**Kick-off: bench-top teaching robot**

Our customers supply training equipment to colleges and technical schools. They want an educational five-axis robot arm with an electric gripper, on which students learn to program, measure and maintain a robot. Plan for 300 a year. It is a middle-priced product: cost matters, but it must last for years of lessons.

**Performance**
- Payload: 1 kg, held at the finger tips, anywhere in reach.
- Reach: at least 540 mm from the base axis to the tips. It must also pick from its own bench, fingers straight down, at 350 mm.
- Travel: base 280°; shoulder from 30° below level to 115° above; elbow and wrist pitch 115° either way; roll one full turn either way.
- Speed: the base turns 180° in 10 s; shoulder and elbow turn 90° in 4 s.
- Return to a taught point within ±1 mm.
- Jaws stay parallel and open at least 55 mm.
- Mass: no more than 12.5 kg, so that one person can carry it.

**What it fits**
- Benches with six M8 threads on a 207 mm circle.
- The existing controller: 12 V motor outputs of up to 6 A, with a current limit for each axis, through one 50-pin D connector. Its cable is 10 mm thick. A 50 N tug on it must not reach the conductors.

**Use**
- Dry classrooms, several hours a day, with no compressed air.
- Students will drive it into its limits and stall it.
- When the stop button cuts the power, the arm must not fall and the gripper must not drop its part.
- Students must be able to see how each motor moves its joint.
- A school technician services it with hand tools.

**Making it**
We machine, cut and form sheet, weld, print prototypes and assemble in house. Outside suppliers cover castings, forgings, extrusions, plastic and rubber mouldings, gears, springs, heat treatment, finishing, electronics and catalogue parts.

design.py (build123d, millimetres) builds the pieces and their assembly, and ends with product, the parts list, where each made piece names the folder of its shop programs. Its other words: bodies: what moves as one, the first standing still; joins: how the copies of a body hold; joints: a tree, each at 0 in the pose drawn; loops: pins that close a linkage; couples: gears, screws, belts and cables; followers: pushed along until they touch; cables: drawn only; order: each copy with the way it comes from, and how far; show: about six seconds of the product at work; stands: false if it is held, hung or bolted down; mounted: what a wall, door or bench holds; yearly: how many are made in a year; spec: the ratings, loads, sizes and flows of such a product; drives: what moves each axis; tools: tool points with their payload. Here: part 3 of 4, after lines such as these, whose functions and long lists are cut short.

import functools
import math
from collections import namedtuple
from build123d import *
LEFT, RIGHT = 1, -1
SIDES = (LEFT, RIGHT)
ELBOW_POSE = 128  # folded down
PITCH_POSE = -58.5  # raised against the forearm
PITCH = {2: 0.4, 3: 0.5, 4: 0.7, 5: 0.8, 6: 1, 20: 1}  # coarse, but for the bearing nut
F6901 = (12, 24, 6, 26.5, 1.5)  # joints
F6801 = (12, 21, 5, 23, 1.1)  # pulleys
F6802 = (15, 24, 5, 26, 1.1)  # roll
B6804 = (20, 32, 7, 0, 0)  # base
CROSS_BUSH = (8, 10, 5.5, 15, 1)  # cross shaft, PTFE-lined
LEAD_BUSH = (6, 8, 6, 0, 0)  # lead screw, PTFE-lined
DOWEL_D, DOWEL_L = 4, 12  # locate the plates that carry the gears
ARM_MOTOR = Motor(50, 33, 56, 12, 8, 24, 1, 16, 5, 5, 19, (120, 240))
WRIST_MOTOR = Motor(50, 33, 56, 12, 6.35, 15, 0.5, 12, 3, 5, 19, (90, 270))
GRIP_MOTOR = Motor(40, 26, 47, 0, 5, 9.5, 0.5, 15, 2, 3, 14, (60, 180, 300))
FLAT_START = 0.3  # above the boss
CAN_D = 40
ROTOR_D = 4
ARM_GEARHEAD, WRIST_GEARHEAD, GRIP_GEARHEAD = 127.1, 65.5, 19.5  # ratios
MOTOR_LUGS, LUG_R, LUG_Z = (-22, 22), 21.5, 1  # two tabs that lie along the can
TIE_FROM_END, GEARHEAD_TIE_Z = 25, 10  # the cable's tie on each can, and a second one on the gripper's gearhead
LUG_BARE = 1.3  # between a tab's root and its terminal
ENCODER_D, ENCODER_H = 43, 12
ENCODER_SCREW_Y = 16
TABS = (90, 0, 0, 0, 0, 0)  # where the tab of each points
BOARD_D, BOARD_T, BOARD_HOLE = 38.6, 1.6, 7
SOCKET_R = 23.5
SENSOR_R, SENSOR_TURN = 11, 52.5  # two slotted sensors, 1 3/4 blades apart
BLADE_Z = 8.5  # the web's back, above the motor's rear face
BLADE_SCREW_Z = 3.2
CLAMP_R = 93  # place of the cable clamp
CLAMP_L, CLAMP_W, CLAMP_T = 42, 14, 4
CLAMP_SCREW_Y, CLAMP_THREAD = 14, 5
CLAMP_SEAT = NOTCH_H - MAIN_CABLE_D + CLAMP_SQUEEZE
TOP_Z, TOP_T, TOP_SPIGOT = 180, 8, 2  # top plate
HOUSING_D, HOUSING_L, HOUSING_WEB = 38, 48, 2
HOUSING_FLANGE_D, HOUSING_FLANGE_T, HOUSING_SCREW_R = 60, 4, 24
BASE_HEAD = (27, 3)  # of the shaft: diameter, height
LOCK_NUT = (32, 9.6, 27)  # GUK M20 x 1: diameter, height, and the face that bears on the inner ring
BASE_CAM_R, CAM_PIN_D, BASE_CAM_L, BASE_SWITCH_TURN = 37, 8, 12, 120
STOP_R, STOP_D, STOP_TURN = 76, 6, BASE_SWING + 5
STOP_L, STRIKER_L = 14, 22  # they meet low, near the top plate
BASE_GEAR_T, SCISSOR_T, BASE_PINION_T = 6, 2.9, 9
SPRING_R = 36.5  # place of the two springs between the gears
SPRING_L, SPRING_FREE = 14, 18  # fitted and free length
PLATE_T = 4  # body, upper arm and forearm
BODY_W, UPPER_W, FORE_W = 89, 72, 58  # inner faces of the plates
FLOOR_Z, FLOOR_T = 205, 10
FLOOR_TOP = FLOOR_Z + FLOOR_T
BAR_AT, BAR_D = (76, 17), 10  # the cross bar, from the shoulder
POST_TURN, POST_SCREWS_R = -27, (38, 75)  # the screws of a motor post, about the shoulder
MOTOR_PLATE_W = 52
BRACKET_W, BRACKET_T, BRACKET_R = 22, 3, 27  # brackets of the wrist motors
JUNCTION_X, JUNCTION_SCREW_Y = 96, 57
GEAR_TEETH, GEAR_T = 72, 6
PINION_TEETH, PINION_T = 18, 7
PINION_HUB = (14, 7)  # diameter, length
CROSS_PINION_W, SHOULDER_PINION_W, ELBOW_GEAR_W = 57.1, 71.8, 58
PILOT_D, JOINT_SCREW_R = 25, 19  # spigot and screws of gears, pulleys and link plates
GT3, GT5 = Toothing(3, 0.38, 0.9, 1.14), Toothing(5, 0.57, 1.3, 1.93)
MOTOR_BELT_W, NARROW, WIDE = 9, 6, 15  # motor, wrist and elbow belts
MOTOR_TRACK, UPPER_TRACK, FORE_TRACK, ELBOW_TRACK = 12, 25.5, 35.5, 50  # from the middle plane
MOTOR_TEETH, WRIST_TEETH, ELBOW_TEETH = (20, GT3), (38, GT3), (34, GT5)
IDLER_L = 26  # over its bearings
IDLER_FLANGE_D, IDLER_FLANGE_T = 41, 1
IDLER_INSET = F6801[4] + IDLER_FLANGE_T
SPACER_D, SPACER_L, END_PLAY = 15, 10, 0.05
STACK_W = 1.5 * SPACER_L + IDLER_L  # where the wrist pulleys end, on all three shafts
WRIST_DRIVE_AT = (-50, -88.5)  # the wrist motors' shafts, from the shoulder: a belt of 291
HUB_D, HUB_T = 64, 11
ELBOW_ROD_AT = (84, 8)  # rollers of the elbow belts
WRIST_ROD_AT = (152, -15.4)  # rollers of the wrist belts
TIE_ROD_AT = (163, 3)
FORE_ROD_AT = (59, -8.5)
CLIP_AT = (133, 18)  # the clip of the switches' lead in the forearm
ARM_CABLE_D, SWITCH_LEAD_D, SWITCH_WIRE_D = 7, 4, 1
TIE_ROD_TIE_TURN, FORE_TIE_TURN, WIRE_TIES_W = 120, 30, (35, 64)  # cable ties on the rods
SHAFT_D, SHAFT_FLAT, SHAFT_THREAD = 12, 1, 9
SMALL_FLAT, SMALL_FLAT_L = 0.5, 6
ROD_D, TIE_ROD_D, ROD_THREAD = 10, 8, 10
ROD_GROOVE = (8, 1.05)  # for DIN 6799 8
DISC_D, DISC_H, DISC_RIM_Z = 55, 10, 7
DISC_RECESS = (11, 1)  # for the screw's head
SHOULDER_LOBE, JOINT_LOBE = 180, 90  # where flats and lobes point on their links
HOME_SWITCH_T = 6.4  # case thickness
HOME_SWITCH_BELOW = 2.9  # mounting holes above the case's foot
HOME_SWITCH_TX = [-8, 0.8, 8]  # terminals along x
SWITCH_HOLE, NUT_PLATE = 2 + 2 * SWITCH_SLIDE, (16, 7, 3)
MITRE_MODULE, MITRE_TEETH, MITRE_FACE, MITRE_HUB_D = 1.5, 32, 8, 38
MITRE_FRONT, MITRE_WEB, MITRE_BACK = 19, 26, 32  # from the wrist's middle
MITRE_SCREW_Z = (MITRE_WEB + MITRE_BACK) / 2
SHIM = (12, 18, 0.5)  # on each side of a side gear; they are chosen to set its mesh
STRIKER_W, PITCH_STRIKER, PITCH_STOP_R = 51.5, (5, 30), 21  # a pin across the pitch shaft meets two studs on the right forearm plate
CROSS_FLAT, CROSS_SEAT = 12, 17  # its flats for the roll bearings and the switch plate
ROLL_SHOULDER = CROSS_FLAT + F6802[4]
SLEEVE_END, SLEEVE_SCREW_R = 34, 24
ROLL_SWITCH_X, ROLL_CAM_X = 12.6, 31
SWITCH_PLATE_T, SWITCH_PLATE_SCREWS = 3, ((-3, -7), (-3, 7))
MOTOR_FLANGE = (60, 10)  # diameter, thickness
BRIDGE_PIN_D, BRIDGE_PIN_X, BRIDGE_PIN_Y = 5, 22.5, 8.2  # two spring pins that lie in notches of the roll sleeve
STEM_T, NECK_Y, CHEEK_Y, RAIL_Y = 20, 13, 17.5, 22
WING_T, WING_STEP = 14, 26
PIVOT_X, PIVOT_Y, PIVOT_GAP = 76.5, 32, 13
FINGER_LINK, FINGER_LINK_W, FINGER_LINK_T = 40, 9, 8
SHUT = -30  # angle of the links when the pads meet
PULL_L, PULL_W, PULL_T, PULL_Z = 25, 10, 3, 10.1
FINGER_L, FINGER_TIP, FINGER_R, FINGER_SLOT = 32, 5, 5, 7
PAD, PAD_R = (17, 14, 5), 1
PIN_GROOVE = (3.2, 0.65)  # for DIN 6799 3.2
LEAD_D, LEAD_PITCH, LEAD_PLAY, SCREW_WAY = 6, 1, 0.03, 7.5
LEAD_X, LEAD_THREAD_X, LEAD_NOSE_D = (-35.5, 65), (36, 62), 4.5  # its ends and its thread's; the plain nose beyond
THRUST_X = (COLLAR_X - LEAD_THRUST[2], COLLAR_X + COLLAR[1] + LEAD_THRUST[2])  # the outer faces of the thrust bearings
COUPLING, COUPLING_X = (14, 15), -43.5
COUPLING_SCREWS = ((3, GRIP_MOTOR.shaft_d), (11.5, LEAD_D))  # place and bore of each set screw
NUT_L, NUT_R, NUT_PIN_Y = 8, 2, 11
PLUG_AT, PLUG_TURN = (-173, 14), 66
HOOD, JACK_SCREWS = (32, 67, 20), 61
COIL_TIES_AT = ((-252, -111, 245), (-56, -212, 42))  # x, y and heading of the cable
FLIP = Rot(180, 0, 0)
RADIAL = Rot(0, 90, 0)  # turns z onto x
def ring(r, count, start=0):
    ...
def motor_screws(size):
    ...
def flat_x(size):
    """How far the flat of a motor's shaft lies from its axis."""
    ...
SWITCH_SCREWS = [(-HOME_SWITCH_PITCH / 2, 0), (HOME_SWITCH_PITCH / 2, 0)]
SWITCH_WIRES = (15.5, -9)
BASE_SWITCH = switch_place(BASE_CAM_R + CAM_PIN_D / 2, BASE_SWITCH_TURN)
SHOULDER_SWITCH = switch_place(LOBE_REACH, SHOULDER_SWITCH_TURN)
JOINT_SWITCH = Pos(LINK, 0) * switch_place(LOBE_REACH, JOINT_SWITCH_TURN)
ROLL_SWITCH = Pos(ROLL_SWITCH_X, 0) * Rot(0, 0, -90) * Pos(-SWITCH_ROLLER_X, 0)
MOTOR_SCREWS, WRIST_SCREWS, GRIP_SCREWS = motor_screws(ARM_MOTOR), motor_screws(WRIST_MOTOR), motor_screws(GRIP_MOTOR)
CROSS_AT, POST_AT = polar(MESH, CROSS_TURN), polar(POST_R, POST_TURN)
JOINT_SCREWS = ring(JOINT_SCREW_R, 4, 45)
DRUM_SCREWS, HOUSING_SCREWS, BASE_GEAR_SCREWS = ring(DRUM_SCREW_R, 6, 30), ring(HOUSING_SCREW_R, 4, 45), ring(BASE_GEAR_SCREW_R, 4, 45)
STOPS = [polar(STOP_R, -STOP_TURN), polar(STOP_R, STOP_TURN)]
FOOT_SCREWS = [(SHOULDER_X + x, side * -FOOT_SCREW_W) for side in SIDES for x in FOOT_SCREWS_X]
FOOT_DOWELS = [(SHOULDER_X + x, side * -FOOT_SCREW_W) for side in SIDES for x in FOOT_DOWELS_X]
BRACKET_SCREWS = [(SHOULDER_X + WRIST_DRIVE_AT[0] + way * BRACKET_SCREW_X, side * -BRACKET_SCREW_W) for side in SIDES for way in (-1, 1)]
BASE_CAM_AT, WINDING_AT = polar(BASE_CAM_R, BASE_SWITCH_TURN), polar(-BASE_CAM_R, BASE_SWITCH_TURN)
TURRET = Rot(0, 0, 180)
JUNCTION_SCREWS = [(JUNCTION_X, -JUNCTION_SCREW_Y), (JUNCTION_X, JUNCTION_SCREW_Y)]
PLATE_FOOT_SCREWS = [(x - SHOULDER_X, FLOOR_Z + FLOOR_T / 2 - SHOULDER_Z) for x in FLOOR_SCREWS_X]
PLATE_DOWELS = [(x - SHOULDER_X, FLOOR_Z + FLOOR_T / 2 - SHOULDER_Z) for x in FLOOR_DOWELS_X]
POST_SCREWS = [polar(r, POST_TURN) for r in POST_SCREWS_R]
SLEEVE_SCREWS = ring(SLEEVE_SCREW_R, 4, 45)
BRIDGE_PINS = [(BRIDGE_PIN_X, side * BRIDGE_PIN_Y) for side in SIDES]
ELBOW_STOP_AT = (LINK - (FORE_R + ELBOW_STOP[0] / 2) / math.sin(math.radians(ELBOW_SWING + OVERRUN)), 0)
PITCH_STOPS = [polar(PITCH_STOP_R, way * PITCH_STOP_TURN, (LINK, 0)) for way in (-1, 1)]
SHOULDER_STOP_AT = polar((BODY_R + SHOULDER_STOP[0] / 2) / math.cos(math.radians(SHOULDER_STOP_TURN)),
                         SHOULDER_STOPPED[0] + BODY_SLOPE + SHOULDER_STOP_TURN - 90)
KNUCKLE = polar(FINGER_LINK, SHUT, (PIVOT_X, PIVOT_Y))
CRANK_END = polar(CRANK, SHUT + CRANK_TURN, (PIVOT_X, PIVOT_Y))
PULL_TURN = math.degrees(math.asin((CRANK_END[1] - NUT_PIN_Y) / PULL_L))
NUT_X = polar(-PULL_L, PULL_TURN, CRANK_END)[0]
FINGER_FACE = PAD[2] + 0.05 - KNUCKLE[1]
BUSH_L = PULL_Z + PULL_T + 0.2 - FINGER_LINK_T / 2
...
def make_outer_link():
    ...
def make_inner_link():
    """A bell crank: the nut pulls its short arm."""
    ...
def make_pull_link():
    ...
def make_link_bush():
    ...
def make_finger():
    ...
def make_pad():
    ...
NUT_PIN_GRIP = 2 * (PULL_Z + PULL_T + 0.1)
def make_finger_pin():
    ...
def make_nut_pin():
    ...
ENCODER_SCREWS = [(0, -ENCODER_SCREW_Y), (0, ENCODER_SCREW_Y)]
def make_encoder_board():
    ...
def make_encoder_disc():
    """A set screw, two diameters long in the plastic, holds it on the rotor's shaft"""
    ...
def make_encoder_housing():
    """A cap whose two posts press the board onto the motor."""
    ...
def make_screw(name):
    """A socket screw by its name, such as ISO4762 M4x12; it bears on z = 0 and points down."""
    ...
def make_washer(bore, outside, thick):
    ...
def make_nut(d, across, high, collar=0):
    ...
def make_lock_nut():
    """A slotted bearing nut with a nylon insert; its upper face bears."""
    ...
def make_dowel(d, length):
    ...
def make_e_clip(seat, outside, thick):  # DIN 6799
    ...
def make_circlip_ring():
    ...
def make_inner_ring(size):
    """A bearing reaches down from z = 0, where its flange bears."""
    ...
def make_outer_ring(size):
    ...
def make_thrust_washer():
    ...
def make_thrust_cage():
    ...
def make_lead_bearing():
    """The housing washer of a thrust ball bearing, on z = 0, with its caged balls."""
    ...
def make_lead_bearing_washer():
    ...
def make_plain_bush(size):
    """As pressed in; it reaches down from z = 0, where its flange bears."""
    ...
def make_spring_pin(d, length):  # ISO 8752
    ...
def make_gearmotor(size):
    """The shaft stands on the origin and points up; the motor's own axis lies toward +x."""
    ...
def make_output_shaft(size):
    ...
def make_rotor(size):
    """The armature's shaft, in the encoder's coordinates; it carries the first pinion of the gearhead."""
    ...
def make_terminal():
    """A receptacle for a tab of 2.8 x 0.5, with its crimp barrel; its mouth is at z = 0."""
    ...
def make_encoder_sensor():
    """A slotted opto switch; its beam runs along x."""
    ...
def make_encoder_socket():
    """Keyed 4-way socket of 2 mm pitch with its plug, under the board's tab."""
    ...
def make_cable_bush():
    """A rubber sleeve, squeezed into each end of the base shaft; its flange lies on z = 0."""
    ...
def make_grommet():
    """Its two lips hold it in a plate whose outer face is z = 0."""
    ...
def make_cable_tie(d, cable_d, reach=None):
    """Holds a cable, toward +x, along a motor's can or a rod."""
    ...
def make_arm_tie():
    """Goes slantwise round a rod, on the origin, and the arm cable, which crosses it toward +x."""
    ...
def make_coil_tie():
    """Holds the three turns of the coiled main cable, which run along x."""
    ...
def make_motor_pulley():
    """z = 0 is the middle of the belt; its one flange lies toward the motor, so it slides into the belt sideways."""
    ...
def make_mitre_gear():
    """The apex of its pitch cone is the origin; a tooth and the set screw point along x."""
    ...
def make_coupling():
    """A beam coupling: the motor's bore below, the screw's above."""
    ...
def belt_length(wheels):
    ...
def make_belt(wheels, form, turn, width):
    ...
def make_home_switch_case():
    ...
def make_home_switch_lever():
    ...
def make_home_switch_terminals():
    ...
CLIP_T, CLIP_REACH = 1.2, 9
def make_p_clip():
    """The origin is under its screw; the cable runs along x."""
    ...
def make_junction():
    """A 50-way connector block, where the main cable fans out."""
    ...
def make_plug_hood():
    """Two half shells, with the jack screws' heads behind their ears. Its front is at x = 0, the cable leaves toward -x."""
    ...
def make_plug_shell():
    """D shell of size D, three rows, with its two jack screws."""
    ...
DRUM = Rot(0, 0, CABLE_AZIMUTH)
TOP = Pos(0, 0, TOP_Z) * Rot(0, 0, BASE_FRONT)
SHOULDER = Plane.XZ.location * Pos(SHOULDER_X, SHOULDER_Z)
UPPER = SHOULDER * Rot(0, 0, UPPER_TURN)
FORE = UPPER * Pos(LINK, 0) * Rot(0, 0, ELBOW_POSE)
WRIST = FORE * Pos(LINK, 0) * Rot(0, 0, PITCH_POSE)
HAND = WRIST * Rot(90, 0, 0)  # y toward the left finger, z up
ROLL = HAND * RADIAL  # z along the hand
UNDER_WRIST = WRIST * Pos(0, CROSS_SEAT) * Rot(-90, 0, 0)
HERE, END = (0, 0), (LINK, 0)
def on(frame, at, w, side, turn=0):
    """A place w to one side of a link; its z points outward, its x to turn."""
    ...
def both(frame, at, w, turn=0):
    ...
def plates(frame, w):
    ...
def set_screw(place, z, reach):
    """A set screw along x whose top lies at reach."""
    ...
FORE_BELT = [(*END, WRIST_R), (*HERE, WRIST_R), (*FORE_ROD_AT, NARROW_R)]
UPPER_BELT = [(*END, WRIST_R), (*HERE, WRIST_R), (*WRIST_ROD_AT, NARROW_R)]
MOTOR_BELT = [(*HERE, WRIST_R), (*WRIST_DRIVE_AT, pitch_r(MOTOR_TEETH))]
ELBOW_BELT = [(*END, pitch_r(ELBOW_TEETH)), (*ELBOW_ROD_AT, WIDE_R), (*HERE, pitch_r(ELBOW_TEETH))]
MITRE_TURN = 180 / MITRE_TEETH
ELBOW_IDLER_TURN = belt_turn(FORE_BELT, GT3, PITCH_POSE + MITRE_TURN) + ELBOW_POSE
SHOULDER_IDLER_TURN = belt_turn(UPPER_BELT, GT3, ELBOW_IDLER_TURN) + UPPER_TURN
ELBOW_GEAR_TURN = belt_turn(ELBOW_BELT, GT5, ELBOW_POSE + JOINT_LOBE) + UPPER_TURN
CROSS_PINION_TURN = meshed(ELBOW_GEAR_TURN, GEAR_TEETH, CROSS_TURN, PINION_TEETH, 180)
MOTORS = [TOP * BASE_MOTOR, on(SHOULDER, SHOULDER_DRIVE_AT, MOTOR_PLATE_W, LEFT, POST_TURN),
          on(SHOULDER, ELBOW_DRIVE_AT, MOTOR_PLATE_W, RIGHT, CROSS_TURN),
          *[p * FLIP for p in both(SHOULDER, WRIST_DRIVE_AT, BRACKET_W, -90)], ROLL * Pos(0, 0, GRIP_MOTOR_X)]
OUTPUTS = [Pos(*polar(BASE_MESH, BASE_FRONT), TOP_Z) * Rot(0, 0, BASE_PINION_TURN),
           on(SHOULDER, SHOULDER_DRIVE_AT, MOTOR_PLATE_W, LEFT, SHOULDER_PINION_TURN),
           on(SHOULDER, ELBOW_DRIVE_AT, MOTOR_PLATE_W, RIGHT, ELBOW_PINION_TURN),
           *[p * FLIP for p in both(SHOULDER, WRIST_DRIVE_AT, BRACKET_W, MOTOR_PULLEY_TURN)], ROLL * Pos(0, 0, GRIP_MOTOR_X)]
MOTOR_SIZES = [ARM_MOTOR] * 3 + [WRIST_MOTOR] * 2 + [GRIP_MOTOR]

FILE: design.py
ENCODERS = [motor * Pos(size.offset, 0, -size.head_l - size.can_l) * FLIP * Rot(0, 0, tab)
            for motor, size, tab in zip(MOTORS, MOTOR_SIZES, TABS)]
ENCODER_DISCS = [p * Pos(0, 0, BLADE_Z) * FLIP for p in ENCODERS]
SENSORS = [p * Rot(0, 0, way * SENSOR_TURN) * Pos(SENSOR_R, 0, BOARD_T) for p in ENCODERS for way in (1, -1)]
BASE_PINION = OUTPUTS[0] * Pos(0, 0, FLOOR_Z - 0.5 - TOP_Z) * FLIP
PINIONS = [OUTPUTS[1] * Pos(0, 0, SHOULDER_PINION_W - MOTOR_PLATE_W) * FLIP, OUTPUTS[2] * Pos(0, 0, ARM_MOTOR.boss_h + FLAT_START),
           *both(SHOULDER, CROSS_AT, CROSS_PINION_W, CROSS_PINION_TURN)]
MOTOR_PULLEYS = [p * Pos(0, 0, BRACKET_W - MOTOR_TRACK) for p in OUTPUTS[3:5]]
PINION_SCREWS = [*[set_screw(p, PINION_T + PINION_HUB[1] / 2, flat_x(ARM_MOTOR) + 4) for p in PINIONS],
                 set_screw(BASE_PINION, BASE_PINION_T + PINION_HUB[1] / 2, flat_x(ARM_MOTOR) + 4),
                 *[set_screw(p, 0, flat_x(WRIST_MOTOR) + 4) for p in MOTOR_PULLEYS]]

# The three joints: shoulder, elbow and wrist, each left and right
JOINTS = [(UPPER, BODY_W, SHOULDER_LOBE), (FORE, UPPER_W, JOINT_LOBE), (WRIST, FORE_W, JOINT_LOBE)]
PLATE_BEARINGS = [p * FLIP for frame, w, _ in JOINTS for p in both(frame, HERE, w)]
DISCS = [p for frame, w, lobe in JOINTS for p in both(frame, HERE, w + PLATE_T, lobe)]
HUBS = both(UPPER, HERE, HUB_W, SHOULDER_LOBE)
GEARS = [on(UPPER, HERE, UPPER_W, LEFT, SHOULDER_LOBE) * FLIP, *both(SHOULDER, HERE, ELBOW_GEAR_W, ELBOW_GEAR_TURN)]
DRIVE_PULLEYS, FORE_PULLEYS = both(SHOULDER, HERE, PULLEY_W, ELBOW_GEAR_TURN), both(FORE, HERE, PULLEY_W, JOINT_LOBE)
IDLERS = both(SHOULDER, HERE, SPACER_L / 2 + IDLER_INSET, SHOULDER_IDLER_TURN) + both(UPPER, END, 1.5 * SPACER_L + IDLER_INSET,
        ELBOW_IDLER_TURN)
SIDE_GEARS = both(WRIST, HERE, 0, MITRE_TURN)
MITRES = [*SIDE_GEARS, ROLL * Rot(0, 0, 90) * FLIP]
FLANGES = [end for p in IDLERS for end in (p * FLIP, p * Pos(0, 0, IDLER_L - 2 * IDLER_INSET))] + [p * Pos(0, 0, STACK_W - IDLER_INSET)
        for p in SIDE_GEARS]
PULLEY_BEARINGS = ([p * Pos(0, 0, IDLER_FLANGE_T) for p in FLANGES[:8]]
                   + [end for p in SIDE_GEARS for end in (p * Pos(0, 0, MITRE_FRONT) * FLIP, p * Pos(0, 0, STACK_W - F6801[4]))]
                   + [end for p in DRIVE_PULLEYS for end in (p * FLIP, p * Pos(0, 0, ELBOW_GEAR_W + GEAR_T - PULLEY_W))])
BASE_BEARINGS = [TOP * Pos(0, 0, TOP_T + z) for z in (-HOUSING_WEB, B6804[2] - HOUSING_L)]
CROSS_BEARINGS = both(SHOULDER, CROSS_AT, MOTOR_PLATE_W + PLATE_T)
ROLL_BEARINGS = [ROLL * FLIP * Pos(0, 0, CROSS_FLAT), ROLL * Pos(0, 0, CROSS_FLAT)]
LEAD_BEARINGS = [ROLL * Pos(0, 0, THRUST_X[0]), ROLL * Pos(0, 0, THRUST_X[1]) * FLIP]
ROLLER_RODS = [(UPPER * Pos(*ELBOW_ROD_AT), ELBOW_TRACK, WIDE), (UPPER * Pos(*WRIST_ROD_AT), UPPER_TRACK, NARROW),
               (FORE * Pos(*FORE_ROD_AT), FORE_TRACK, NARROW)]
ROLLERS = [rod_at * Pos(0, 0, side * track) for rod_at, track, _ in ROLLER_RODS for side in SIDES]
ROD_ENDS = both(UPPER, ELBOW_ROD_AT, HUB_W) + both(UPPER, WRIST_ROD_AT, HUB_W) + both(FORE, FORE_ROD_AT, FORE_W + PLATE_T)
SWITCHES = [TOP * Pos(0, 0, TOP_T) * BASE_SWITCH, SHOULDER * Pos(0, 0, BODY_W + PLATE_T) * SHOULDER_SWITCH,
            UPPER * Pos(0, 0, HUB_W) * JOINT_SWITCH,
            FORE * Pos(0, 0, FORE_W + PLATE_T) * JOINT_SWITCH, UNDER_WRIST * Pos(0, 0, SWITCH_PLATE_T) * ROLL_SWITCH]
POSTS = [SHOULDER * Rot(0, 0, POST_TURN) * Pos(0, 0, side * BODY_W) * Rot(-90 * side, 0, 0) for side in SIDES]
SWITCH_WALLS = (TOP_T, PLATE_T, PLATE_T, PLATE_T)  # under switches 1 to 4
TERMINAL_Y = -HOME_SWITCH_BELOW - LUG_BARE
MOTOR_TERMINALS = [p * Rot(0, 0, turn - tab) * Pos(LUG_R, 0, -LUG_Z - LUG_BARE) for p, tab in zip(ENCODERS, TABS) for turn in MOTOR_LUGS]
SWITCH_TERMINALS = [p * Pos(x, TERMINAL_Y, HOME_SWITCH_T / 2) * Rot(-90, 0, 0) for p in SWITCHES for x in HOME_SWITCH_TX[::2]]
TERMINALS = MOTOR_TERMINALS + SWITCH_TERMINALS
P_CLIP = on(FORE, CLIP_AT, FORE_W, LEFT, 180) * FLIP
ARM_TIE = UPPER * Pos(*ELBOW_ROD_AT) * Rot(0, 0, -90)
TIE_ROD_TIE, FORE_TIE = UPPER * Pos(*TIE_ROD_AT) * Rot(0, 0, TIE_ROD_TIE_TURN), FORE * Pos(*FORE_ROD_AT) * Rot(0, 0, FORE_TIE_TURN)
WIRE_TIES = [UPPER * Pos(*TIE_ROD_AT, w) for w in WIRE_TIES_W]
GEARHEAD_TIE = MOTORS[5] * Pos(0, 0, -GEARHEAD_TIE_Z)
PLUG = Pos(*PLUG_AT, HOOD[2] / 2) * Rot(0, 0, PLUG_TURN)
COIL_TIES = [Pos(x, y) * Rot(0, 0, heading) for x, y, heading in COIL_TIES_AT]

# The gripper's two halves
JAWS = [HAND, HAND * FLIP]
PULLS = [(jaw * Pos(NUT_X, NUT_PIN_Y) * Rot(0, 0, PULL_TURN) * over) for jaw in JAWS for over in (Location(), FLIP)]
CRANK_ENDS = [HAND * Pos(CRANK_END[0], side * CRANK_END[1]) for side in SIDES]
FINGER_PINS = [HAND * Pos(x, side * (y + gap)) for side in SIDES for x, y in ((PIVOT_X, PIVOT_Y), KNUCKLE) for gap in (0, PIVOT_GAP)]
NUT_PINS = [HAND * Pos(NUT_X, side * NUT_PIN_Y) for side in SIDES]
LINK_WASHER_Z = FINGER_LINK_T / 2 + BUSH_L

SCREWS = {  # set screws, and the screws in gears, pulleys and shaft ends, go in with thread locker
    "Drum screw": "ISO4762 M4x12", "Clamp screw": "ISO10642 M3x8", "Housing screw": "ISO10642 M4x12", "Base motor screw": "ISO4762 M5x14",
    "Base gear screw": "ISO4762 M4x18",
    "Floor screw": "ISO7380 M4x12", "Bar screw": "ISO4762 M4x12", "Post screw": "ISO4762 M5x12", "Stay screw": "ISO7380 M5x12",
    "Foot screw": "ISO4762 M5x12", "Motor screw": "ISO7380 M5x10",
    "Bracket screw": "ISO4762 M4x12", "Junction screw": "ISO4762 M4x12", "Pinion set screw": "ISO4026 M4x4",
    "Hub set screw": "ISO4026 M6x10", "Pulley set screw": "ISO4026 M5x10",
    "Shoulder gear screw": "ISO10642 M4x20", "Elbow gear screw": "ISO10642 M4x20", "Plate screw": "ISO4762 M4x12",
    "Rod screw": "ISO4762 M4x12", "Tie rod screw": "ISO4762 M4x12", "Elbow stop screw": "ISO4762 M4x16", "Disc screw": "ISO7380 M4x10",
    "Base switch screw": "ISO4762 M2x20", "Switch screw": "ISO4762 M2x14", "Roll switch screw": "ISO4762 M2x10",
    "Disc set screw": "ISO4026 M2x4", "Encoder screw": "ISO7380 M3x16", "Mitre set screw": "ISO4026 M4x6",
    "Coupling set screw": "ISO4026 M3x4", "Nut stop screw": "ISO4762 M3x8",
    "Gripper motor screw": "ISO10642 M3x16", "Flange screw": "ISO4762 M3x14", "Switch plate screw": "ISO7380 M3x8",
    "Crank bolt": "ISO4762 M4x40", "Clip screw": "ISO7380 M4x12", "Pitch stop screw": "ISO10642 M4x12",
    "Shoulder stop screw": "ISO7380 M5x12",
}

if __name__ == "__main__":
    screw = {name: make_screw(size) for name, size in SCREWS.items()}
    washer_4, washer_5 = make_washer(4.3, 9, 0.8), make_washer(5.3, 10, 1)
    pin_clip = make_e_clip(PIN_GROOVE[0], 7, 0.6)

    def each(piece, places):
        return [place * piece for place in places]

    def spots(frame, points, z):
        return [frame * Pos(*point, z) for point in points]

    assembly = Compound(children=[
        # base
        DRUM * make_drum(),  # Drum-1
        DRUM * Pos(CLAMP_R, 0, CLAMP_SEAT) * FLIP * make_cable_clamp(),  # Cable clamp-1
        *each(screw["Clamp screw"], [DRUM * Pos(CLAMP_R, side * CLAMP_SCREW_Y, CLAMP_SEAT - CLAMP_T) * FLIP for side in SIDES]),  # Clamp screw
        TOP * make_top_plate(),  # Top plate-1
        *each(screw["Drum screw"], spots(TOP, DRUM_SCREWS, TOP_T)),  # Drum screw
        TOP * Pos(0, 0, TOP_T) * make_bearing_housing(),  # Bearing housing-1
        *each(screw["Housing screw"], spots(TOP, HOUSING_SCREWS, TOP_T + HOUSING_FLANGE_T)),  # Housing screw
        *each(make_outer_ring(B6804), BASE_BEARINGS),  # Base bearing
        *each(make_inner_ring(B6804), BASE_BEARINGS),  # Base bearing inner ring
        BASE_BEARINGS[1] * make_outer_spacer(),  # Outer spacer-1
        BASE_BEARINGS[1] * make_inner_spacer(),  # Inner spacer-1
        Pos(0, 0, THRUST_Z) * make_thrust_washer(),  # Thrust washer-1
        Pos(0, 0, THRUST_Z) * make_thrust_cage(),  # Thrust cage-1
        *each(make_dowel(STOP_D, STOP_L), spots(TOP, STOPS, TOP_SPIGOT + 0.1)),  # Stop pin
        Pos(-STOP_R, 0, FLOOR_TOP - STRIKER_L) * make_dowel(STOP_D, STRIKER_L),  # Striker pin-1
        Pos(0, 0, FLOOR_TOP) * make_base_shaft(),  # Base shaft-1
        *each(make_cable_bush(), [Pos(0, 0, FLOOR_TOP + BASE_HEAD[1]), Pos(0, 0, BASE_SHAFT_Z) * FLIP]),  # Cable bush
        Pos(0, 0, BASE_NUT_Z) * make_lock_nut(),  # Lock nut-1
        TURRET * Pos(0, 0, BASE_GEAR_Z) * make_base_gear(),  # Base gear-1
        TURRET * Pos(0, 0, SCISSOR_Z) * make_scissor_gear(),  # Scissor gear-1
        *each(make_gear_spring(), [Pos(side * SPRING_R, SPRING_L / 2, SCISSOR_Z) * Rot(90, 0, 0) for side in SIDES]),  # Gear spring
        TURRET * Pos(*BASE_CAM_AT, SCISSOR_Z - 0.7 - BASE_CAM_L) * make_dowel(CAM_PIN_D, BASE_CAM_L),  # Base cam pin-1
        *each(screw["Base gear screw"], spots(TURRET, BASE_GEAR_SCREWS, FLOOR_TOP)),  # Base gear screw
        BASE_PINION * make_base_pinion(),  # Base pinion-1
        PLUG * make_plug_hood(),  # Plug hood-1
        PLUG * make_plug_shell(),  # Plug shell-1
        *each(make_coil_tie(), COIL_TIES),  # Coil tie
        # motors and encoders
        *each(make_gearmotor(ARM_MOTOR), MOTORS[:3]),  # Arm motor
        *each(make_output_shaft(ARM_MOTOR), OUTPUTS[:3]),  # Arm motor shaft
        *each(make_rotor(ARM_MOTOR), ENCODERS[:3]),  # Arm motor rotor
        *each(make_gearmotor(WRIST_MOTOR), MOTORS[3:5]),  # Wrist motor
        *each(make_output_shaft(WRIST_MOTOR), OUTPUTS[3:5]),  # Wrist motor shaft
        *each(make_rotor(WRIST_MOTOR), ENCODERS[3:5]),  # Wrist motor rotor
        MOTORS[5] * make_gearmotor(GRIP_MOTOR),  # Gripper motor-1
        OUTPUTS[5] * make_output_shaft(GRIP_MOTOR),  # Gripper motor shaft-1
        ENCODERS[5] * make_rotor(GRIP_MOTOR),  # Gripper motor rotor-1
        *each(screw["Base motor screw"], spots(MOTORS[0], MOTOR_SCREWS, TOP_T)),  # Base motor screw
        *each(screw["Motor screw"], [s for p in MOTORS[1:3] for s in spots(p, MOTOR_SCREWS, PLATE_T)] + [s for p in MOTORS[3:5] for s in spots(p, WRIST_SCREWS, BRACKET_T)]),  # Motor screw
        *each(make_encoder_board(), ENCODERS),  # Encoder board
        *each(make_encoder_socket(), [p * Pos(SOCKET_R, 0) for p in ENCODERS]),  # Encoder socket
        *each(make_encoder_sensor(), SENSORS),  # Encoder sensor
        *each(make_encoder_disc(), ENCODER_DISCS),  # Encoder disc
        *each(screw["Disc set screw"], [set_screw(p, BLADE_SCREW_Z, ROTOR_D / 2 + 4) for p in ENCODER_DISCS]),  # Disc set screw
        *each(make_encoder_housing(), ENCODERS),  # Encoder housing
        *each(screw["Encoder screw"], [s for p in ENCODERS for s in spots(p, ENCODER_SCREWS, ENCODER_H)]),  # Encoder screw
        *each(make_cable_tie(CAN_D, 4.2, SOCKET_R), [*[p * Pos(0, 0, -TIE_FROM_END) for p in ENCODERS], GEARHEAD_TIE]),  # Cable tie
        *each(make_terminal(), TERMINALS),  # Push-on terminal
        # body
        Pos(0, 0, FLOOR_Z) * make_floor(),  # Floor-1
        *each(make_dowel(DOWEL_D, DOWEL_L), spots(Location(), FOOT_DOWELS, FLOOR_TOP + PLATE_T - DOWEL_L)),  # Foot dowel
        *each(make_dowel(DOWEL_D, DOWEL_L), [on(SHOULDER, at, BODY_W + PLATE_T - DOWEL_L, side) for side in SIDES for at in PLATE_DOWELS]),  # Plate dowel
        *each(make_body_plate(), plates(SHOULDER, BODY_W)),  # Body plate
        *each(screw["Floor screw"], [on(SHOULDER, at, BODY_W + PLATE_T, side) for side in SIDES for at in PLATE_FOOT_SCREWS]),  # Floor screw
        SHOULDER * Pos(*BAR_AT) * make_cross_bar(),  # Cross bar-1
        *each(screw["Bar screw"], both(SHOULDER, BAR_AT, BODY_W + PLATE_T)),  # Bar screw
        SHOULDER * Pos(0, 0, MOTOR_PLATE_W) * make_shoulder_motor_plate(),  # Shoulder motor plate-1
        SHOULDER * Pos(0, 0, -MOTOR_PLATE_W) * make_elbow_motor_plate(),  # Elbow motor plate-1
        *each(screw["Foot screw"], spots(Location(), FOOT_SCREWS, FLOOR_TOP + PLATE_T)),  # Foot screw
        *each(make_motor_post(), POSTS),  # Motor post
        *each(screw["Stay screw"], [p * FLIP for p in both(SHOULDER, POST_AT, MOTOR_PLATE_W)]),  # Stay screw
        *each(washer_5, [on(SHOULDER, at, BODY_W + PLATE_T, side) for side in SIDES for at in POST_SCREWS]),  # Post washer
        *each(screw["Post screw"], [on(SHOULDER, at, BODY_W + PLATE_T + 1, side) for side in SIDES for at in POST_SCREWS]),  # Post screw
        *each(make_wrist_motor_bracket(), [SHOULDER * Pos(*WRIST_DRIVE_AT, side * BRACKET_W) * Rot(0, 90 + 90 * side, 0) for side in SIDES]),  # Wrist motor bracket
        *each(washer_4, spots(Location(), BRACKET_SCREWS, FLOOR_TOP + BRACKET_T)),  # Bracket washer
        *each(screw["Bracket screw"], spots(Location(), BRACKET_SCREWS, FLOOR_TOP + BRACKET_T + 0.8)),  # Bracket screw
        Pos(JUNCTION_X, 0, FLOOR_TOP) * make_junction(),  # Junction block-1
        *each(screw["Junction screw"], spots(Location(), JUNCTION_SCREWS, FLOOR_TOP + 3)),  # Junction screw
        SHOULDER * Pos(*CROSS_AT) * Rot(0, 0, CROSS_PINION_TURN) * make_cross_shaft(),  # Cross shaft-1
        *each(make_plain_bush(CROSS_BUSH), CROSS_BEARINGS),  # Cross bearing

        *each(make_pinion(), PINIONS),  # Pinion
        *each(make_motor_pulley(), MOTOR_PULLEYS),  # Motor pulley
        *each(screw["Pinion set screw"], PINION_SCREWS),  # Pinion set screw
        # joints
        *each(make_outer_ring(F6901), PLATE_BEARINGS),  # Joint bearing
        *each(make_inner_ring(F6901), PLATE_BEARINGS),  # Joint bearing inner ring
        *each(make_circlip_ring(), [p for frame, w, _ in JOINTS for p in both(frame, HERE, clip_w(w))]),  # Circlip
        *each(make_cam_disc(), DISCS),  # Cam disc
        *each(screw["Disc screw"], [p * Pos(0, 0, DISC_H - DISC_RECESS[1]) for p in DISCS]),  # Disc screw
        *each(make_home_switch_case(), SWITCHES),  # Home switch
        *each(make_home_switch_lever(), SWITCHES),  # Home switch lever
        *each(make_home_switch_terminals(), SWITCHES),  # Home switch terminals
        *each(make_grommet(), [p * Pos(*SWITCH_WIRES) for p in SWITCHES[:4]]),  # Grommet
        *each(make_switch_nut_plate(), [p * Pos(0, 0, -t - NUT_PLATE[2]) for p, t in zip(SWITCHES, SWITCH_WALLS)]),  # Switch nut plate
        *each(screw["Base switch screw"], spots(SWITCHES[0], SWITCH_SCREWS, HOME_SWITCH_T)),  # Base switch screw
        *each(screw["Switch screw"], [s for p in SWITCHES[1:4] for s in spots(p, SWITCH_SCREWS, HOME_SWITCH_T)]),  # Switch screw
        *each(screw["Roll switch screw"], spots(SWITCHES[4], SWITCH_SCREWS, HOME_SWITCH_T)),  # Roll switch screw
        *each(make_double_pulley(), IDLERS),  # Double pulley
        *each(make_pulley_flange(), FLANGES),  # Pulley flange
        *each(make_outer_ring(F6801), PULLEY_BEARINGS),  # Pulley bearing
        *each(make_inner_ring(F6801), PULLEY_BEARINGS),  # Pulley bearing inner ring
        *each(make_short_spacer(), [UPPER * Pos(0, 0, -SPACER_L / 2), *both(UPPER, HERE, STACK_W - SPACER_L)]),  # Short spacer
        FORE * Pos(0, 0, -1.5 * SPACER_L) * make_long_spacer(),  # Long spacer-1
        *each(make_belt(MOTOR_BELT, GT3, SHOULDER_IDLER_TURN, MOTOR_BELT_W), [SHOULDER * Pos(0, 0, side * MOTOR_TRACK) for side in SIDES]),  # Motor belt
        *each(make_belt(UPPER_BELT, GT3, ELBOW_IDLER_TURN, NARROW), [UPPER * Pos(0, 0, side * UPPER_TRACK) for side in SIDES]),  # Upper arm belt
        *each(make_belt(FORE_BELT, GT3, PITCH_POSE + MITRE_TURN, NARROW), [FORE * Pos(0, 0, side * FORE_TRACK) for side in SIDES]),  # Forearm belt
        *each(make_belt(ELBOW_BELT, GT5, ELBOW_POSE + JOINT_LOBE, WIDE), [UPPER * Pos(0, 0, side * ELBOW_TRACK) for side in SIDES]),  # Elbow belt
        *each(make_wide_roller(), ROLLERS[:2]),  # Wide roller
        *each(make_narrow_roller(), ROLLERS[2:]),  # Narrow roller
        *each(make_e_clip(ROD_GROOVE[0], 16, 1), [rod_at * Pos(0, 0, z - 0.5) for rod_at, track, belt in ROLLER_RODS for z in roller_clips(track, belt)]),  # Roller clip
        # upper arm
        UPPER * Rot(0, 0, SHOULDER_LOBE) * make_shoulder_shaft(),  # Shoulder shaft-1
        *each(make_upper_arm_plate(), plates(UPPER, UPPER_W)),  # Upper arm plate
        *each(make_shoulder_hub(), HUBS),  # Shoulder hub
        *each(screw["Hub set screw"], [set_screw(p, HUB_T / 2, SHAFT_D / 2 - SHAFT_FLAT + 10) for p in HUBS]),  # Hub set screw
        *each(make_joint_gear(), GEARS),  # Joint gear
        *each(screw["Shoulder gear screw"], spots(GEARS[0], JOINT_SCREWS, GEAR_T)),  # Shoulder gear screw
        *each(screw["Elbow gear screw"], [s for p in GEARS[1:] for s in spots(p, JOINT_SCREWS, GEAR_T)]),  # Elbow gear screw
        *each(screw["Plate screw"], spots(HUBS[1] * FLIP, JOINT_SCREWS, PLATE_T) + [s for p in both(FORE, HERE, FORE_W) for s in spots(p, JOINT_SCREWS, PLATE_T)]),  # Plate screw
        *each(make_elbow_drive_pulley(), DRIVE_PULLEYS),  # Elbow drive pulley
        ROLLER_RODS[0][0] * make_elbow_roller_rod(),  # Elbow roller rod-1
        ROLLER_RODS[1][0] * make_wrist_roller_rod(),  # Wrist roller rod-1
        UPPER * Pos(*TIE_ROD_AT) * make_tie_rod(),  # Tie rod-1
        *each(washer_4, ROD_ENDS),  # Rod washer
        *each(screw["Rod screw"], [p * Pos(0, 0, 0.8) for p in ROD_ENDS]),  # Rod screw
        *each(washer_4, both(UPPER, TIE_ROD_AT, HUB_W)),  # Tie rod washer
        *each(screw["Tie rod screw"], both(UPPER, TIE_ROD_AT, HUB_W + 0.8)),  # Tie rod screw
        ARM_TIE * Rot(45, 0, 0) * make_arm_tie(),  # Arm tie-1
        TIE_ROD_TIE * make_cable_tie(TIE_ROD_D, ARM_CABLE_D),  # Tie rod tie-1
        *each(make_cable_tie(TIE_ROD_D, 2.2, TIE_ROD_D / 2 + SWITCH_WIRE_D), WIRE_TIES),  # Wire tie
        on(UPPER, ELBOW_STOP_AT, UPPER_W, RIGHT) * FLIP * make_elbow_stop(),  # Elbow stop-1
        on(UPPER, ELBOW_STOP_AT, HUB_W, RIGHT) * screw["Elbow stop screw"],  # Elbow stop screw-1
        *each(make_shoulder_stop(), both(UPPER, SHOULDER_STOP_AT, HUB_W)),  # Shoulder stop
        *each(screw["Shoulder stop screw"], [p * FLIP for p in both(UPPER, SHOULDER_STOP_AT, UPPER_W)]),  # Shoulder stop screw
        # forearm
        FORE * Rot(0, 0, JOINT_LOBE) * make_elbow_shaft(),  # Elbow shaft-1
        *each(make_forearm_plate(), plates(FORE, FORE_W)),  # Forearm plate
        *each(make_forearm_pulley(), FORE_PULLEYS),  # Forearm pulley
        *each(screw["Pulley set screw"], [set_screw(p, ELBOW_TRACK - PULLEY_W, SHAFT_D / 2 - SHAFT_FLAT + 10) for p in FORE_PULLEYS]),  # Pulley set screw
        ROLLER_RODS[2][0] * make_forearm_rod(),  # Forearm rod-1
        FORE_TIE * make_cable_tie(ROD_D, ARM_CABLE_D),  # Forearm tie-1
        P_CLIP * make_p_clip(),  # Cable clip-1
        on(FORE, CLIP_AT, FORE_W + PLATE_T, LEFT) * screw["Clip screw"],  # Clip screw-1
        P_CLIP * Pos(0, 0, 2 * CLIP_T) * make_nut(4, 7, 3.2, 1.8),  # Clip nut-1
        *each(make_pitch_stop(), spots(FORE, PITCH_STOPS, -FORE_W)),  # Pitch stop
        *each(screw["Pitch stop screw"], [on(FORE, at, FORE_W + PLATE_T, RIGHT) for at in PITCH_STOPS]),  # Pitch stop screw
        # wrist
        WRIST * make_wrist_cross(),  # Wrist cross-1
        *each(make_washer(SHIM[0] + 0.05, *SHIM[1:]), both(WRIST, HERE, WRIST_PULLEY_W - SHIM[2]) + both(WRIST, HERE, STACK_W)),  # Wrist shim
        *each(make_wrist_spacer(), [on(WRIST, HERE, WRIST_SPACER_W, LEFT, 90), on(WRIST, HERE, WRIST_SPACER_W, RIGHT)]),  # Wrist spacer
        WRIST * Pos(-SPACER_D / 2 + 0.5, 0, -STRIKER_W) * RADIAL * make_dowel(*PITCH_STRIKER),  # Pitch striker-1
        *each(make_wrist_pulley(), SIDE_GEARS),  # Wrist pulley
        *each(make_mitre_gear(), MITRES),  # Mitre gear
        *each(screw["Mitre set screw"], [set_screw(p, MITRE_SCREW_Z, PILOT_D / 2 - SMALL_FLAT + 6) for p in MITRES]),  # Mitre set screw
        *each(make_outer_ring(F6802), ROLL_BEARINGS),  # Roll bearing
        *each(make_inner_ring(F6802), ROLL_BEARINGS),  # Roll bearing inner ring
        UNDER_WRIST * make_roll_switch_plate(),  # Roll switch plate-1
        *each(screw["Switch plate screw"], spots(UNDER_WRIST, SWITCH_PLATE_SCREWS, SWITCH_PLATE_T)),  # Switch plate screw
        ROLL * make_roll_sleeve(),  # Roll sleeve-1
        ROLL * Pos(0, 0, ROLL_SHOULDER) * make_washer(15.05, 21, 1),  # Shim ring-1
        MOTORS[5] * make_motor_flange(),  # Motor flange-1
        *each(screw["Gripper motor screw"], spots(MOTORS[5], GRIP_SCREWS, MOTOR_FLANGE[1])),  # Gripper motor screw
        *each(screw["Flange screw"], spots(MOTORS[5] * FLIP, SLEEVE_SCREWS, 0)),  # Flange screw
        # gripper
        HAND * make_gripper_bridge(),  # Gripper bridge-1
        *each(make_spring_pin(BRIDGE_PIN_D, STEM_T), spots(HAND, BRIDGE_PINS, 0)),  # Bridge pin
        HAND * Pos(ROLL_CAM_X, -1 - ROLL_CAM_Y) * Rot(90, 0, 0) * make_dowel(CAM_PIN_D, ROLL_CAM_L),  # Roll cam pin-1
        ROLL * Pos(0, 0, COUPLING_X) * make_coupling(),  # Coupling-1
        *each(screw["Coupling set screw"], [set_screw(ROLL, COUPLING_X + z, d / 2 - SMALL_FLAT + 4) for z, d in COUPLING_SCREWS]),  # Coupling set screw
        ROLL * make_lead_screw(),  # Lead screw-1
        *each(make_lead_bearing(), LEAD_BEARINGS),  # Screw bearing
        *each(make_lead_bearing_washer(), LEAD_BEARINGS),  # Screw bearing inner ring
        ROLL * Pos(0, 0, SLEEVE_END) * make_plain_bush(LEAD_BUSH),  # Screw bush-1
        ROLL * Pos(0, 0, LEAD_X[1]) * make_washer(3.2, 9, 0.8),  # Nut stop washer-1
        ROLL * Pos(0, 0, LEAD_X[1] + 0.8) * screw["Nut stop screw"],  # Nut stop screw-1
        HAND * Pos(NUT_X, 0) * make_lead_nut(),  # Lead nut-1
        *each(make_nut_pin(), [p * Pos(0, 0, NUT_PIN_GRIP / 2) for p in NUT_PINS]),  # Nut pin
        *each(make_pull_link(), [p * Pos(0, 0, PULL_Z + 0.05) for p in PULLS]),  # Pull link
        *each(make_inner_link(), [jaw * Pos(PIVOT_X, PIVOT_Y) * Rot(0, 0, SHUT) for jaw in JAWS]),  # Inner link
        *each(make_outer_link(), [jaw * Pos(PIVOT_X, PIVOT_Y + PIVOT_GAP) * Rot(0, 0, SHUT) for jaw in JAWS]),  # Outer link
        *each(make_link_bush(), [p * over * Pos(0, 0, FINGER_LINK_T / 2) for p in CRANK_ENDS for over in (Location(), FLIP)]),  # Link bush
        *each(washer_4, [p * over * Pos(0, 0, LINK_WASHER_Z) for p in CRANK_ENDS for over in (Location(), FLIP)]),  # Link washer
        *each(screw["Crank bolt"], [p * FLIP * Pos(0, 0, LINK_WASHER_Z + 0.8) for p in CRANK_ENDS]),  # Crank bolt
        *each(make_nut(4, 7, 3.2, 1.8), [p * Pos(0, 0, LINK_WASHER_Z + 0.8) for p in CRANK_ENDS]),  # Crank nut
        *each(make_finger(), [jaw * Pos(*KNUCKLE) for jaw in JAWS]),  # Finger
        *each(make_pad(), [jaw * Pos(*KNUCKLE) * Pos(FINGER_L - PAD[0] / 2, FINGER_FACE) * Rot(90, 0, 0) for jaw in JAWS]),  # Pad
        *each(make_finger_pin(), [p * Pos(0, 0, WING_T / 2) for p in FINGER_PINS]),  # Finger pin
        *each(pin_clip, [p * Pos(0, 0, -WING_T / 2 - 0.72) for p in FINGER_PINS] + [p * Pos(0, 0, -NUT_PIN_GRIP / 2 - 0.72) for p in NUT_PINS]),  # Pin clip
    ])


# ---------------------------------------------------------------- product

def point(place, *at):
    return [round(v, 3) for v in (place * Pos(*at or (0, 0, 0))).position]


def way(place, *along):
    """A direction of a place; its z if none is given."""
    return [round(b - a, 6) for a, b in zip(place.position, (place * Pos(*along or (0, 0, 1))).position)]


def c(name, first=1, last=None):
    """Copies first to last of a piece."""
    return [f"{name}-{k}" for k in range(first, (last or first) + 1)]


def pair(name, k, count):
    """The copies of side, motor or switch k, where each has count."""
    return c(name, count * (k - 1) + 1, count * k)


def bearing(name, first=1, last=None):
    return c(name, first, last) + c(name + " inner ring", first, last)


def made(material, finish, *names, **more):
    return {name: {"folder": name.lower().replace(" ", "_"), "material": material, "finish": finish, **more} for name in names}


def bought(what, material, finish, grams, *names, **more):
    return {name: {"bought": what, "material": material, "finish": finish, "grams": g, **more} for name, g in zip(names, grams)}


def ball_bearing(name, what, *grams):
    return bought(what, "bearing steel 100Cr6", "steel", grams, name, name + " inner ring")


def thread(d, start, end, male=False):
    return {"male": male, "d": d, "pitch": PITCH[d], "from": list(start), "to": list(end)}


def gearmotor(name, size, what, grams):
    back = -size.head_l - size.can_l
    face = [thread(size.thread, (x, y, 0), (x, y, -8)) for x, y in motor_screws(size)]
    rear = [thread(3, (size.offset + x, y, back), (size.offset + x, y, back + 6)) for x, y in ring(ENCODER_SCREW_Y, 4)]
    return {**bought(what, "steel", "brass", grams[:1], name, threads=face + rear),
            **bought(what, "steel", "steel", grams[1:], name + " shaft", name + " rotor")}


def belt(name, wheels, form, width, grams):
    length = round(belt_length(wheels) / form.pitch) * form.pitch
    return bought(f"timing belt {form.pitch}MGT, {width} wide, {length} long, endless, rubber with glass cords", "rubber", "black rubber",
                  [grams], name, flexible=True)


GREY, BLACK, BLACK_ANODISED = "#9ea2a8 paint", "black paint", "black anodised"
ALUMINIUM, SHEET, STEEL = "aluminium 6061-T6", "aluminium 5052-H32", "steel C45"
BRIGHT = ("Tie rod screw", "Base switch screw", "Switch screw", "Roll switch screw", "Encoder screw")

PIECES = {
    **made("aluminium A356", BLACK, "Drum"),
    **made(SHEET, GREY, "Body plate", "Upper arm plate", "Forearm plate"),
    **made(ALUMINIUM, GREY, "Floor"),
    **made(SHEET, BLACK_ANODISED, "Cable clamp", "Shoulder motor plate", "Elbow motor plate", "Wrist motor bracket", "Roll switch plate"),
    **made(ALUMINIUM, BLACK_ANODISED, "Top plate", "Motor post", "Roll sleeve", "Motor flange", "Gripper bridge", "Inner link",
           "Outer link", "Pull link", "Finger"),
    **made(ALUMINIUM, "aluminium", "Bearing housing", "Outer spacer", "Inner spacer", "Cross bar", "Tie rod", "Shoulder hub",
           "Elbow drive pulley", "Forearm pulley", "Double pulley", "Wrist pulley", "Short spacer", "Long spacer", "Wrist spacer",
           "Elbow stop"),
    **made(ALUMINIUM, "dark grey anodised", "Elbow roller rod", "Wrist roller rod", "Forearm rod"),
    **made(SHEET, "aluminium", "Pulley flange", "Switch nut plate"),
    **made("aluminium 7075-T6", "aluminium", "Wrist cross"),
    **made(STEEL, "blackened steel", "Scissor gear", "Joint gear", "Base pinion", "Pinion", "Base shaft"),
    **made("alloy steel 42CrMo4", "blackened steel", "Base gear"),  # hardened and tempered as sold: 30 HRC, 750 MPa at yield
    **made("stainless steel 303", "stainless steel", "Finger pin", "Nut pin", "Link bush"),
    **made("hardened shaft steel", "steel", "Shoulder shaft", "Elbow shaft", "Cross shaft"),  # ground h6 as sold
    **made("stainless steel 303", "stainless steel", "Lead screw",
           threads=[thread(LEAD_D, (0, 0, LEAD_THREAD_X[1]), (0, 0, LEAD_THREAD_X[0]), True)]),
    **made("brass C360", "brass", "Lead nut", threads=[thread(LEAD_D, (-NUT_L / 2, 0, 0), (NUT_L / 2, 0, 0))]),
    **made("spring steel", "steel", "Gear spring"),
    **made("acetal (POM)", "black plastic", "Wide roller", "Narrow roller", "Encoder disc"),
    **made("ABS", "black plastic", "Cam disc", "Encoder housing"),
    **made("rubber", "black rubber", "Pad"),
    **made("FR4", "green", "Encoder board"),
    **made(ALUMINIUM, "aluminium", "Pitch stop", "Shoulder stop"),
    **{name: {"bought": size, "finish": "zinc steel" if name in BRIGHT else "blackened steel"} for name, size in SCREWS.items()},
    **{name: {"bought": size} for name, size in {
        "Clip nut": "ISO10511 M4", "Crank nut": "ISO10511 M4", "Post washer": "ISO7089 M5", "Bracket washer": "ISO7089 M4",
        "Tie rod washer": "ISO7089 M4", "Link washer": "ISO7089 M4",
        "Nut stop washer": "ISO7093 M3", "Base cam pin": "ISO2338 8x12", "Roll cam pin": "ISO2338 8x16", "Foot dowel": "ISO2338 4x12",
        "Plate dowel": "ISO2338 4x12", "Roller clip": "DIN6799 8", "Pin clip": "DIN6799 3.2"}.items()},
    "Rod washer": {"bought": "ISO7089 M4", "finish": "blackened steel"},
    **bought("self-locking slotted nut GUK M20 x 1, 32 x 9.6", "steel", "zinc steel", [28], "Lock nut",
             threads=[thread(B6804[0], (0, 0, 0), (0, 0, LOCK_NUT[1]))]),
    **bought("dowel pin ISO 8734 6 x 14, hardened", "bearing steel 100Cr6", "steel", [3.1], "Stop pin"),
    **bought("dowel pin ISO 8734 6 x 22, hardened", "bearing steel 100Cr6", "steel", [4.8], "Striker pin"),
    **bought("dowel pin ISO 8734 5 x 30, hardened", "bearing steel 100Cr6", "steel", [4.6], "Pitch striker"),
    **bought("slotted spring pin, heavy, ISO 8752 5 x 20", "spring steel", "blackened spring steel", [1.8], "Bridge pin"),
    **bought("shaft circlip DIN 471 12 x 1, groove 11.5 x 1.1", "spring steel", "blackened spring steel", [0.5], "Circlip"),
    **bought("shim ring 15 x 21 x 1, steel, DIN 988", "steel", "steel", [1.3], "Shim ring"),
    **bought("shim ring 12 x 18 x 0.5, steel, DIN 988", "steel", "steel", [0.55], "Wrist shim"),
    **ball_bearing("Base bearing", "ball bearing 6804-2Z, 20 x 32 x 7", 12, 6),
    **ball_bearing("Joint bearing", "flanged ball bearing F6901-2Z, 12 x 24 x 6", 9, 3),
    **ball_bearing("Pulley bearing", "flanged ball bearing F6801-2Z, 12 x 21 x 5", 5, 2),
    **ball_bearing("Roll bearing", "flanged ball bearing F6802-2Z, 15 x 24 x 5", 6, 2.4),
    **ball_bearing("Screw bearing", "thrust ball bearing F6-12M, 6 x 12 x 4.5, 2.2 kN static", 1.4, 0.8),
    **bought("flanged plain bush, steel with PTFE, 8 x 10 x 5.5", "steel", "tin-plated steel", [1.9], "Cross bearing"),
    **bought("wrapped plain bush, steel with PTFE, 6 x 8 x 6", "steel", "tin-plated steel", [1], "Screw bush"),
    **bought("thrust needle bearing AXK 2035 with two AS washers, 20 x 35 x 4", "bearing steel 100Cr6", "steel", [5, 11], "Thrust washer",
             "Thrust cage"),
    **gearmotor("Arm motor", ARM_MOTOR, "DC gear motor 12 V, 0.106 N m and 6 A at stall, with spur gearbox 127.1:1", (400, 19, 9)),
    **gearmotor("Wrist motor", WRIST_MOTOR, "DC gear motor 12 V, 0.106 N m and 6 A at stall, with spur gearbox 65.5:1", (385, 14, 9)),
    **gearmotor("Gripper motor", GRIP_MOTOR, "DC gear motor 12 V, 0.036 N m and 2.8 A at stall, with spur gearbox 19.5:1", (215, 11, 7)),
    **belt("Motor belt", MOTOR_BELT, GT3, MOTOR_BELT_W, 7), **belt("Upper arm belt", UPPER_BELT, GT3, NARROW, 9),
    **belt("Forearm belt", FORE_BELT, GT3, NARROW, 9), **belt("Elbow belt", ELBOW_BELT, GT5, WIDE, 38),
    **bought("timing pulley 3MGT, 20 teeth, 9 mm belt, one flange, no hub, bore 6.35", "aluminium 6061", "aluminium", [6], "Motor pulley",
             threads=[thread(4, (WRIST_MOTOR.shaft_d / 2, 0, 0), (pulley_d(MOTOR_TEETH) / 2, 0, 0))]),
    **bought("mitre gear, module 1.5, 32 teeth, backlash 0.08, bore 25 H7, hard anodised", "aluminium 7075", BLACK_ANODISED, [30], "Mitre gear",
             threads=[thread(4, (PILOT_D / 2, 0, MITRE_SCREW_Z), (MITRE_HUB_D / 2, 0, MITRE_SCREW_Z))]),
    **bought("beam coupling 14 x 15, bores 5 and 6, 0.6 N m", "aluminium 7075", "aluminium", [4.8], "Coupling",
             threads=[thread(3, (d / 2, 0, z), (COUPLING[0] / 2, 0, z)) for z, d in COUPLING_SCREWS]),
    **bought("subminiature microswitch with lever, roller, 20 x 10, 5 A, tab 2.8", "pbt", "black plastic", [1.3], "Home switch"),
    **bought("subminiature microswitch with lever, roller, 20 x 10, 5 A, tab 2.8", "stainless steel 301", "stainless steel", [0.25],
             "Home switch lever"),
    **bought("subminiature microswitch with lever, roller, 20 x 10, 5 A, tab 2.8", "brass", "silver-plated", [0.28],
             "Home switch terminals"),
    **bought("push-on terminal, insulated spring clip for a tab 2.8 x 0.5, 8 A", "brass", "black plastic", [0.2], "Push-on terminal",
             flexible=True),
    **bought("slotted opto switch, surface mount, 6 x 4 x 5, slot 3, LED 25 mA", "pbt", "black plastic", [0.1], "Encoder sensor"),
    **bought("keyed socket with plug, 4 ways, 2 mm pitch, 2 A", "pa6", "white plastic", [0.5], "Encoder socket"),
    **bought("cable tie 2.5 x 160, nylon, 80 N", "pa6", "white plastic", [0.4], "Cable tie", flexible=True),
    **bought("cable tie 2.5 x 100, nylon, 80 N", "pa6", "white plastic", [0.25] * 5, "Coil tie", "Arm tie", "Tie rod tie", "Forearm tie",
             "Wire tie", flexible=True),
    **bought("rubber cable sleeve, flanged, for a 13 mm hole", "rubber", "black rubber", [0.5], "Cable bush"),
    **bought("rubber grommet for a 6 mm hole, 6 x 4.5, 4 mm panel", "rubber", "black rubber", [0.2], "Grommet"),
    **bought("nylon P-clip 4 mm, 10 wide, M4, black", "pa6", "black plastic", [0.7], "Cable clip", flexible=True),
    **bought("connector block, 50 ways, keyed, 4 mm pitch, 8 A", "pa6", "white plastic", [45], "Junction block"),
    **bought("D-sub plug DD-50 with hood, 7.5 A", "ABS", "black plastic", [35], "Plug hood"),
    **bought("D-sub plug DD-50 with hood, 7.5 A", "steel", "zinc steel", [12], "Plug shell"),
}

# Each motor's case, output shaft and rotor
MOTOR_COPIES = [[f"{name}{part}-{k}" for part in ("", " shaft", " rotor")]
                for name, count in (("Arm motor", 3), ("Wrist motor", 2), ("Gripper motor", 1)) for k in range(1, count + 1)]
MOTOR_BODIES = ["base", "body", "body", "body", "body", "hand"]
GEARHEADS = [ARM_GEARHEAD] * 3 + [WRIST_GEARHEAD] * 2 + [GRIP_GEARHEAD]
SWITCH_BODIES = ["base", "body", "upper arm", "forearm", "wrist"]
CAMS = ["Base cam pin-1", "Cam disc-1", "Cam disc-3", "Cam disc-5", "Roll cam pin-1"]
NAMED = {1: "left", 2: "right"}


def motor_case(k):
    return [MOTOR_COPIES[k - 1][0], *c("Encoder board", k), *c("Encoder socket", k), *c("Encoder housing", k),
            *pair("Encoder sensor", k, 2), *pair("Encoder screw", k, 2), *pair("Push-on terminal", k, 2), *c("Cable tie", k)]


def switch_screws(k):
    return {1: c("Base switch screw", 1, 2), 5: c("Roll switch screw", 1, 2)}.get(k) or pair("Switch screw", k - 1, 2)


def switch_case(k):
    return [*c("Home switch", k), *c("Home switch terminals", k), *switch_screws(k), *pair("Push-on terminal", k + 6, 2),
            *(c("Grommet", k) + c("Switch nut plate", k)) * (k < 5)]


def shaft_ends(k):
    return [name for piece in ("Joint bearing inner ring", "Circlip", "Cam disc", "Disc screw") for name in c(piece, 2 * k - 1, 2 * k)]


BODIES = {
    "base": c("Drum"),
    "body": [*c("Floor"), *c("Base shaft"), *c("Lock nut"), *c("Base gear"), *c("Scissor gear"), *c("Gear spring", 1, 2),
             *c("Base cam pin"), *c("Base gear screw", 1, 4), *c("Base bearing inner ring", 1, 2), *c("Thrust cage"), *c("Inner spacer"),
             *c("Cable bush", 1, 2), *c("Foot dowel", 1, 4), *c("Plate dowel", 1, 4),
             *c("Striker pin"), *c("Body plate", 1, 2), *c("Floor screw", 1, 6), *c("Cross bar"), *c("Bar screw", 1, 2),
             *c("Shoulder motor plate"), *c("Elbow motor plate"), *c("Foot screw", 1, 4), *c("Motor post", 1, 2),
             *c("Stay screw", 1, 2), *c("Post washer", 1, 4), *c("Post screw", 1, 4), *c("Wrist motor bracket", 1, 2),
             *c("Bracket washer", 1, 4), *c("Bracket screw", 1, 4), *c("Junction block"), *c("Junction screw", 1, 2),
             *c("Motor screw", 1, 8), *c("Cross bearing", 1, 2), *c("Joint bearing", 1, 2), *c("Motor belt", 1, 2), *switch_case(2),
             *[name for k in (2, 3, 4, 5) for name in motor_case(k)]],
    "upper arm": [*c("Upper arm plate", 1, 2), *c("Shoulder shaft"), *c("Shoulder hub", 1, 2), *c("Hub set screw", 1, 2), *c("Joint gear"),
                  *c("Shoulder gear screw", 1, 4), *c("Plate screw", 1, 4), *shaft_ends(1),
                  *c("Short spacer", 1, 3), *c("Pulley bearing inner ring", 1, 4), *c("Pulley bearing inner ring", 13, 16),
                  *c("Elbow roller rod"), *c("Wrist roller rod"), *c("Tie rod"), *c("Rod washer", 1, 4), *c("Rod screw", 1, 4),
                  *c("Arm tie"), *c("Tie rod tie"), *c("Wire tie", 1, 2), *c("Elbow stop"), *c("Elbow stop screw"),
                  *c("Shoulder stop", 1, 2), *c("Shoulder stop screw", 1, 2),
                  *c("Tie rod washer", 1, 2), *c("Tie rod screw", 1, 2), *c("Roller clip", 1, 8), *c("Joint bearing", 3, 4),
                  *c("Upper arm belt", 1, 2), *c("Elbow belt", 1, 2), *switch_case(3)],
    "forearm": [*c("Forearm plate", 1, 2), *c("Elbow shaft"), *c("Forearm pulley", 1, 2), *c("Pulley set screw", 1, 2),
                *c("Plate screw", 5, 12), *shaft_ends(2), *c("Long spacer"), *c("Pulley bearing inner ring", 5, 8),
                *c("Forearm rod"), *c("Rod washer", 5, 6), *c("Rod screw", 5, 6), *c("Roller clip", 9, 12), *c("Joint bearing", 5, 6),
                *c("Forearm belt", 1, 2), *c("Cable clip"), *c("Clip screw"), *c("Clip nut"), *c("Forearm tie"), *c("Pitch stop", 1, 2),
                *c("Pitch stop screw", 1, 2), *switch_case(4)],
    "wrist": [*c("Wrist cross"), *shaft_ends(3), *c("Wrist spacer", 1, 2), *c("Wrist shim", 1, 4), *c("Pitch striker"),
              *c("Pulley bearing inner ring", 9, 12), *c("Roll bearing", 1, 2), *c("Roll switch plate"), *c("Switch plate screw", 1, 2),
              *switch_case(5)],
    "hand": [*c("Roll sleeve"), *c("Mitre gear", 3), *c("Mitre set screw", 3), *c("Roll bearing inner ring", 1, 2), *c("Shim ring"),
             *c("Motor flange"), *c("Gripper motor screw", 1, 3), *c("Flange screw", 1, 4), *motor_case(6),
             *c("Gripper bridge"), *c("Bridge pin", 1, 2), *c("Roll cam pin"), *c("Screw bearing", 1, 2), *c("Screw bush"), *c("Cable tie", 7),
             *[name for piece in ("Finger pin", "Pin clip") for k in (1, 5) for name in c(piece, k, k + 1)]],
    "nut": [*c("Lead nut"), *c("Nut pin", 1, 2), *c("Pin clip", 9, 10)],
    "cross shaft": [*c("Cross shaft"), *c("Pinion", 3, 4), *c("Pinion set screw", 3, 4)],
    "output 1": ["Arm motor shaft-1", "Base pinion-1", "Pinion set screw-5"],
    "output 2": ["Arm motor shaft-2", "Pinion-1", "Pinion set screw-1"],
    "output 3": ["Arm motor shaft-3", "Pinion-2", "Pinion set screw-2"],
    "output 4": ["Wrist motor shaft-1", "Motor pulley-1", "Pinion set screw-6"],
    "output 5": ["Wrist motor shaft-2", "Motor pulley-2", "Pinion set screw-7"],
    "output 6": ["Gripper motor shaft-1", "Coupling-1", *c("Coupling set screw", 1, 2), "Lead screw-1",
                 *c("Screw bearing inner ring", 1, 2), "Nut stop washer-1", "Nut stop screw-1"],
    **{f"rotor {k}": [MOTOR_COPIES[k - 1][2], *c("Encoder disc", k), *c("Disc set screw", k)] for k in range(1, 7)},
    **{f"roller {k}": [name] for k, name in enumerate(c("Wide roller", 1, 2) + c("Narrow roller", 1, 4), 1)},
    **{f"switch lever {k}": c("Home switch lever", k) for k in range(1, 6)},
    **{f"pull link {k}": c("Pull link", k) for k in range(1, 5)},
}
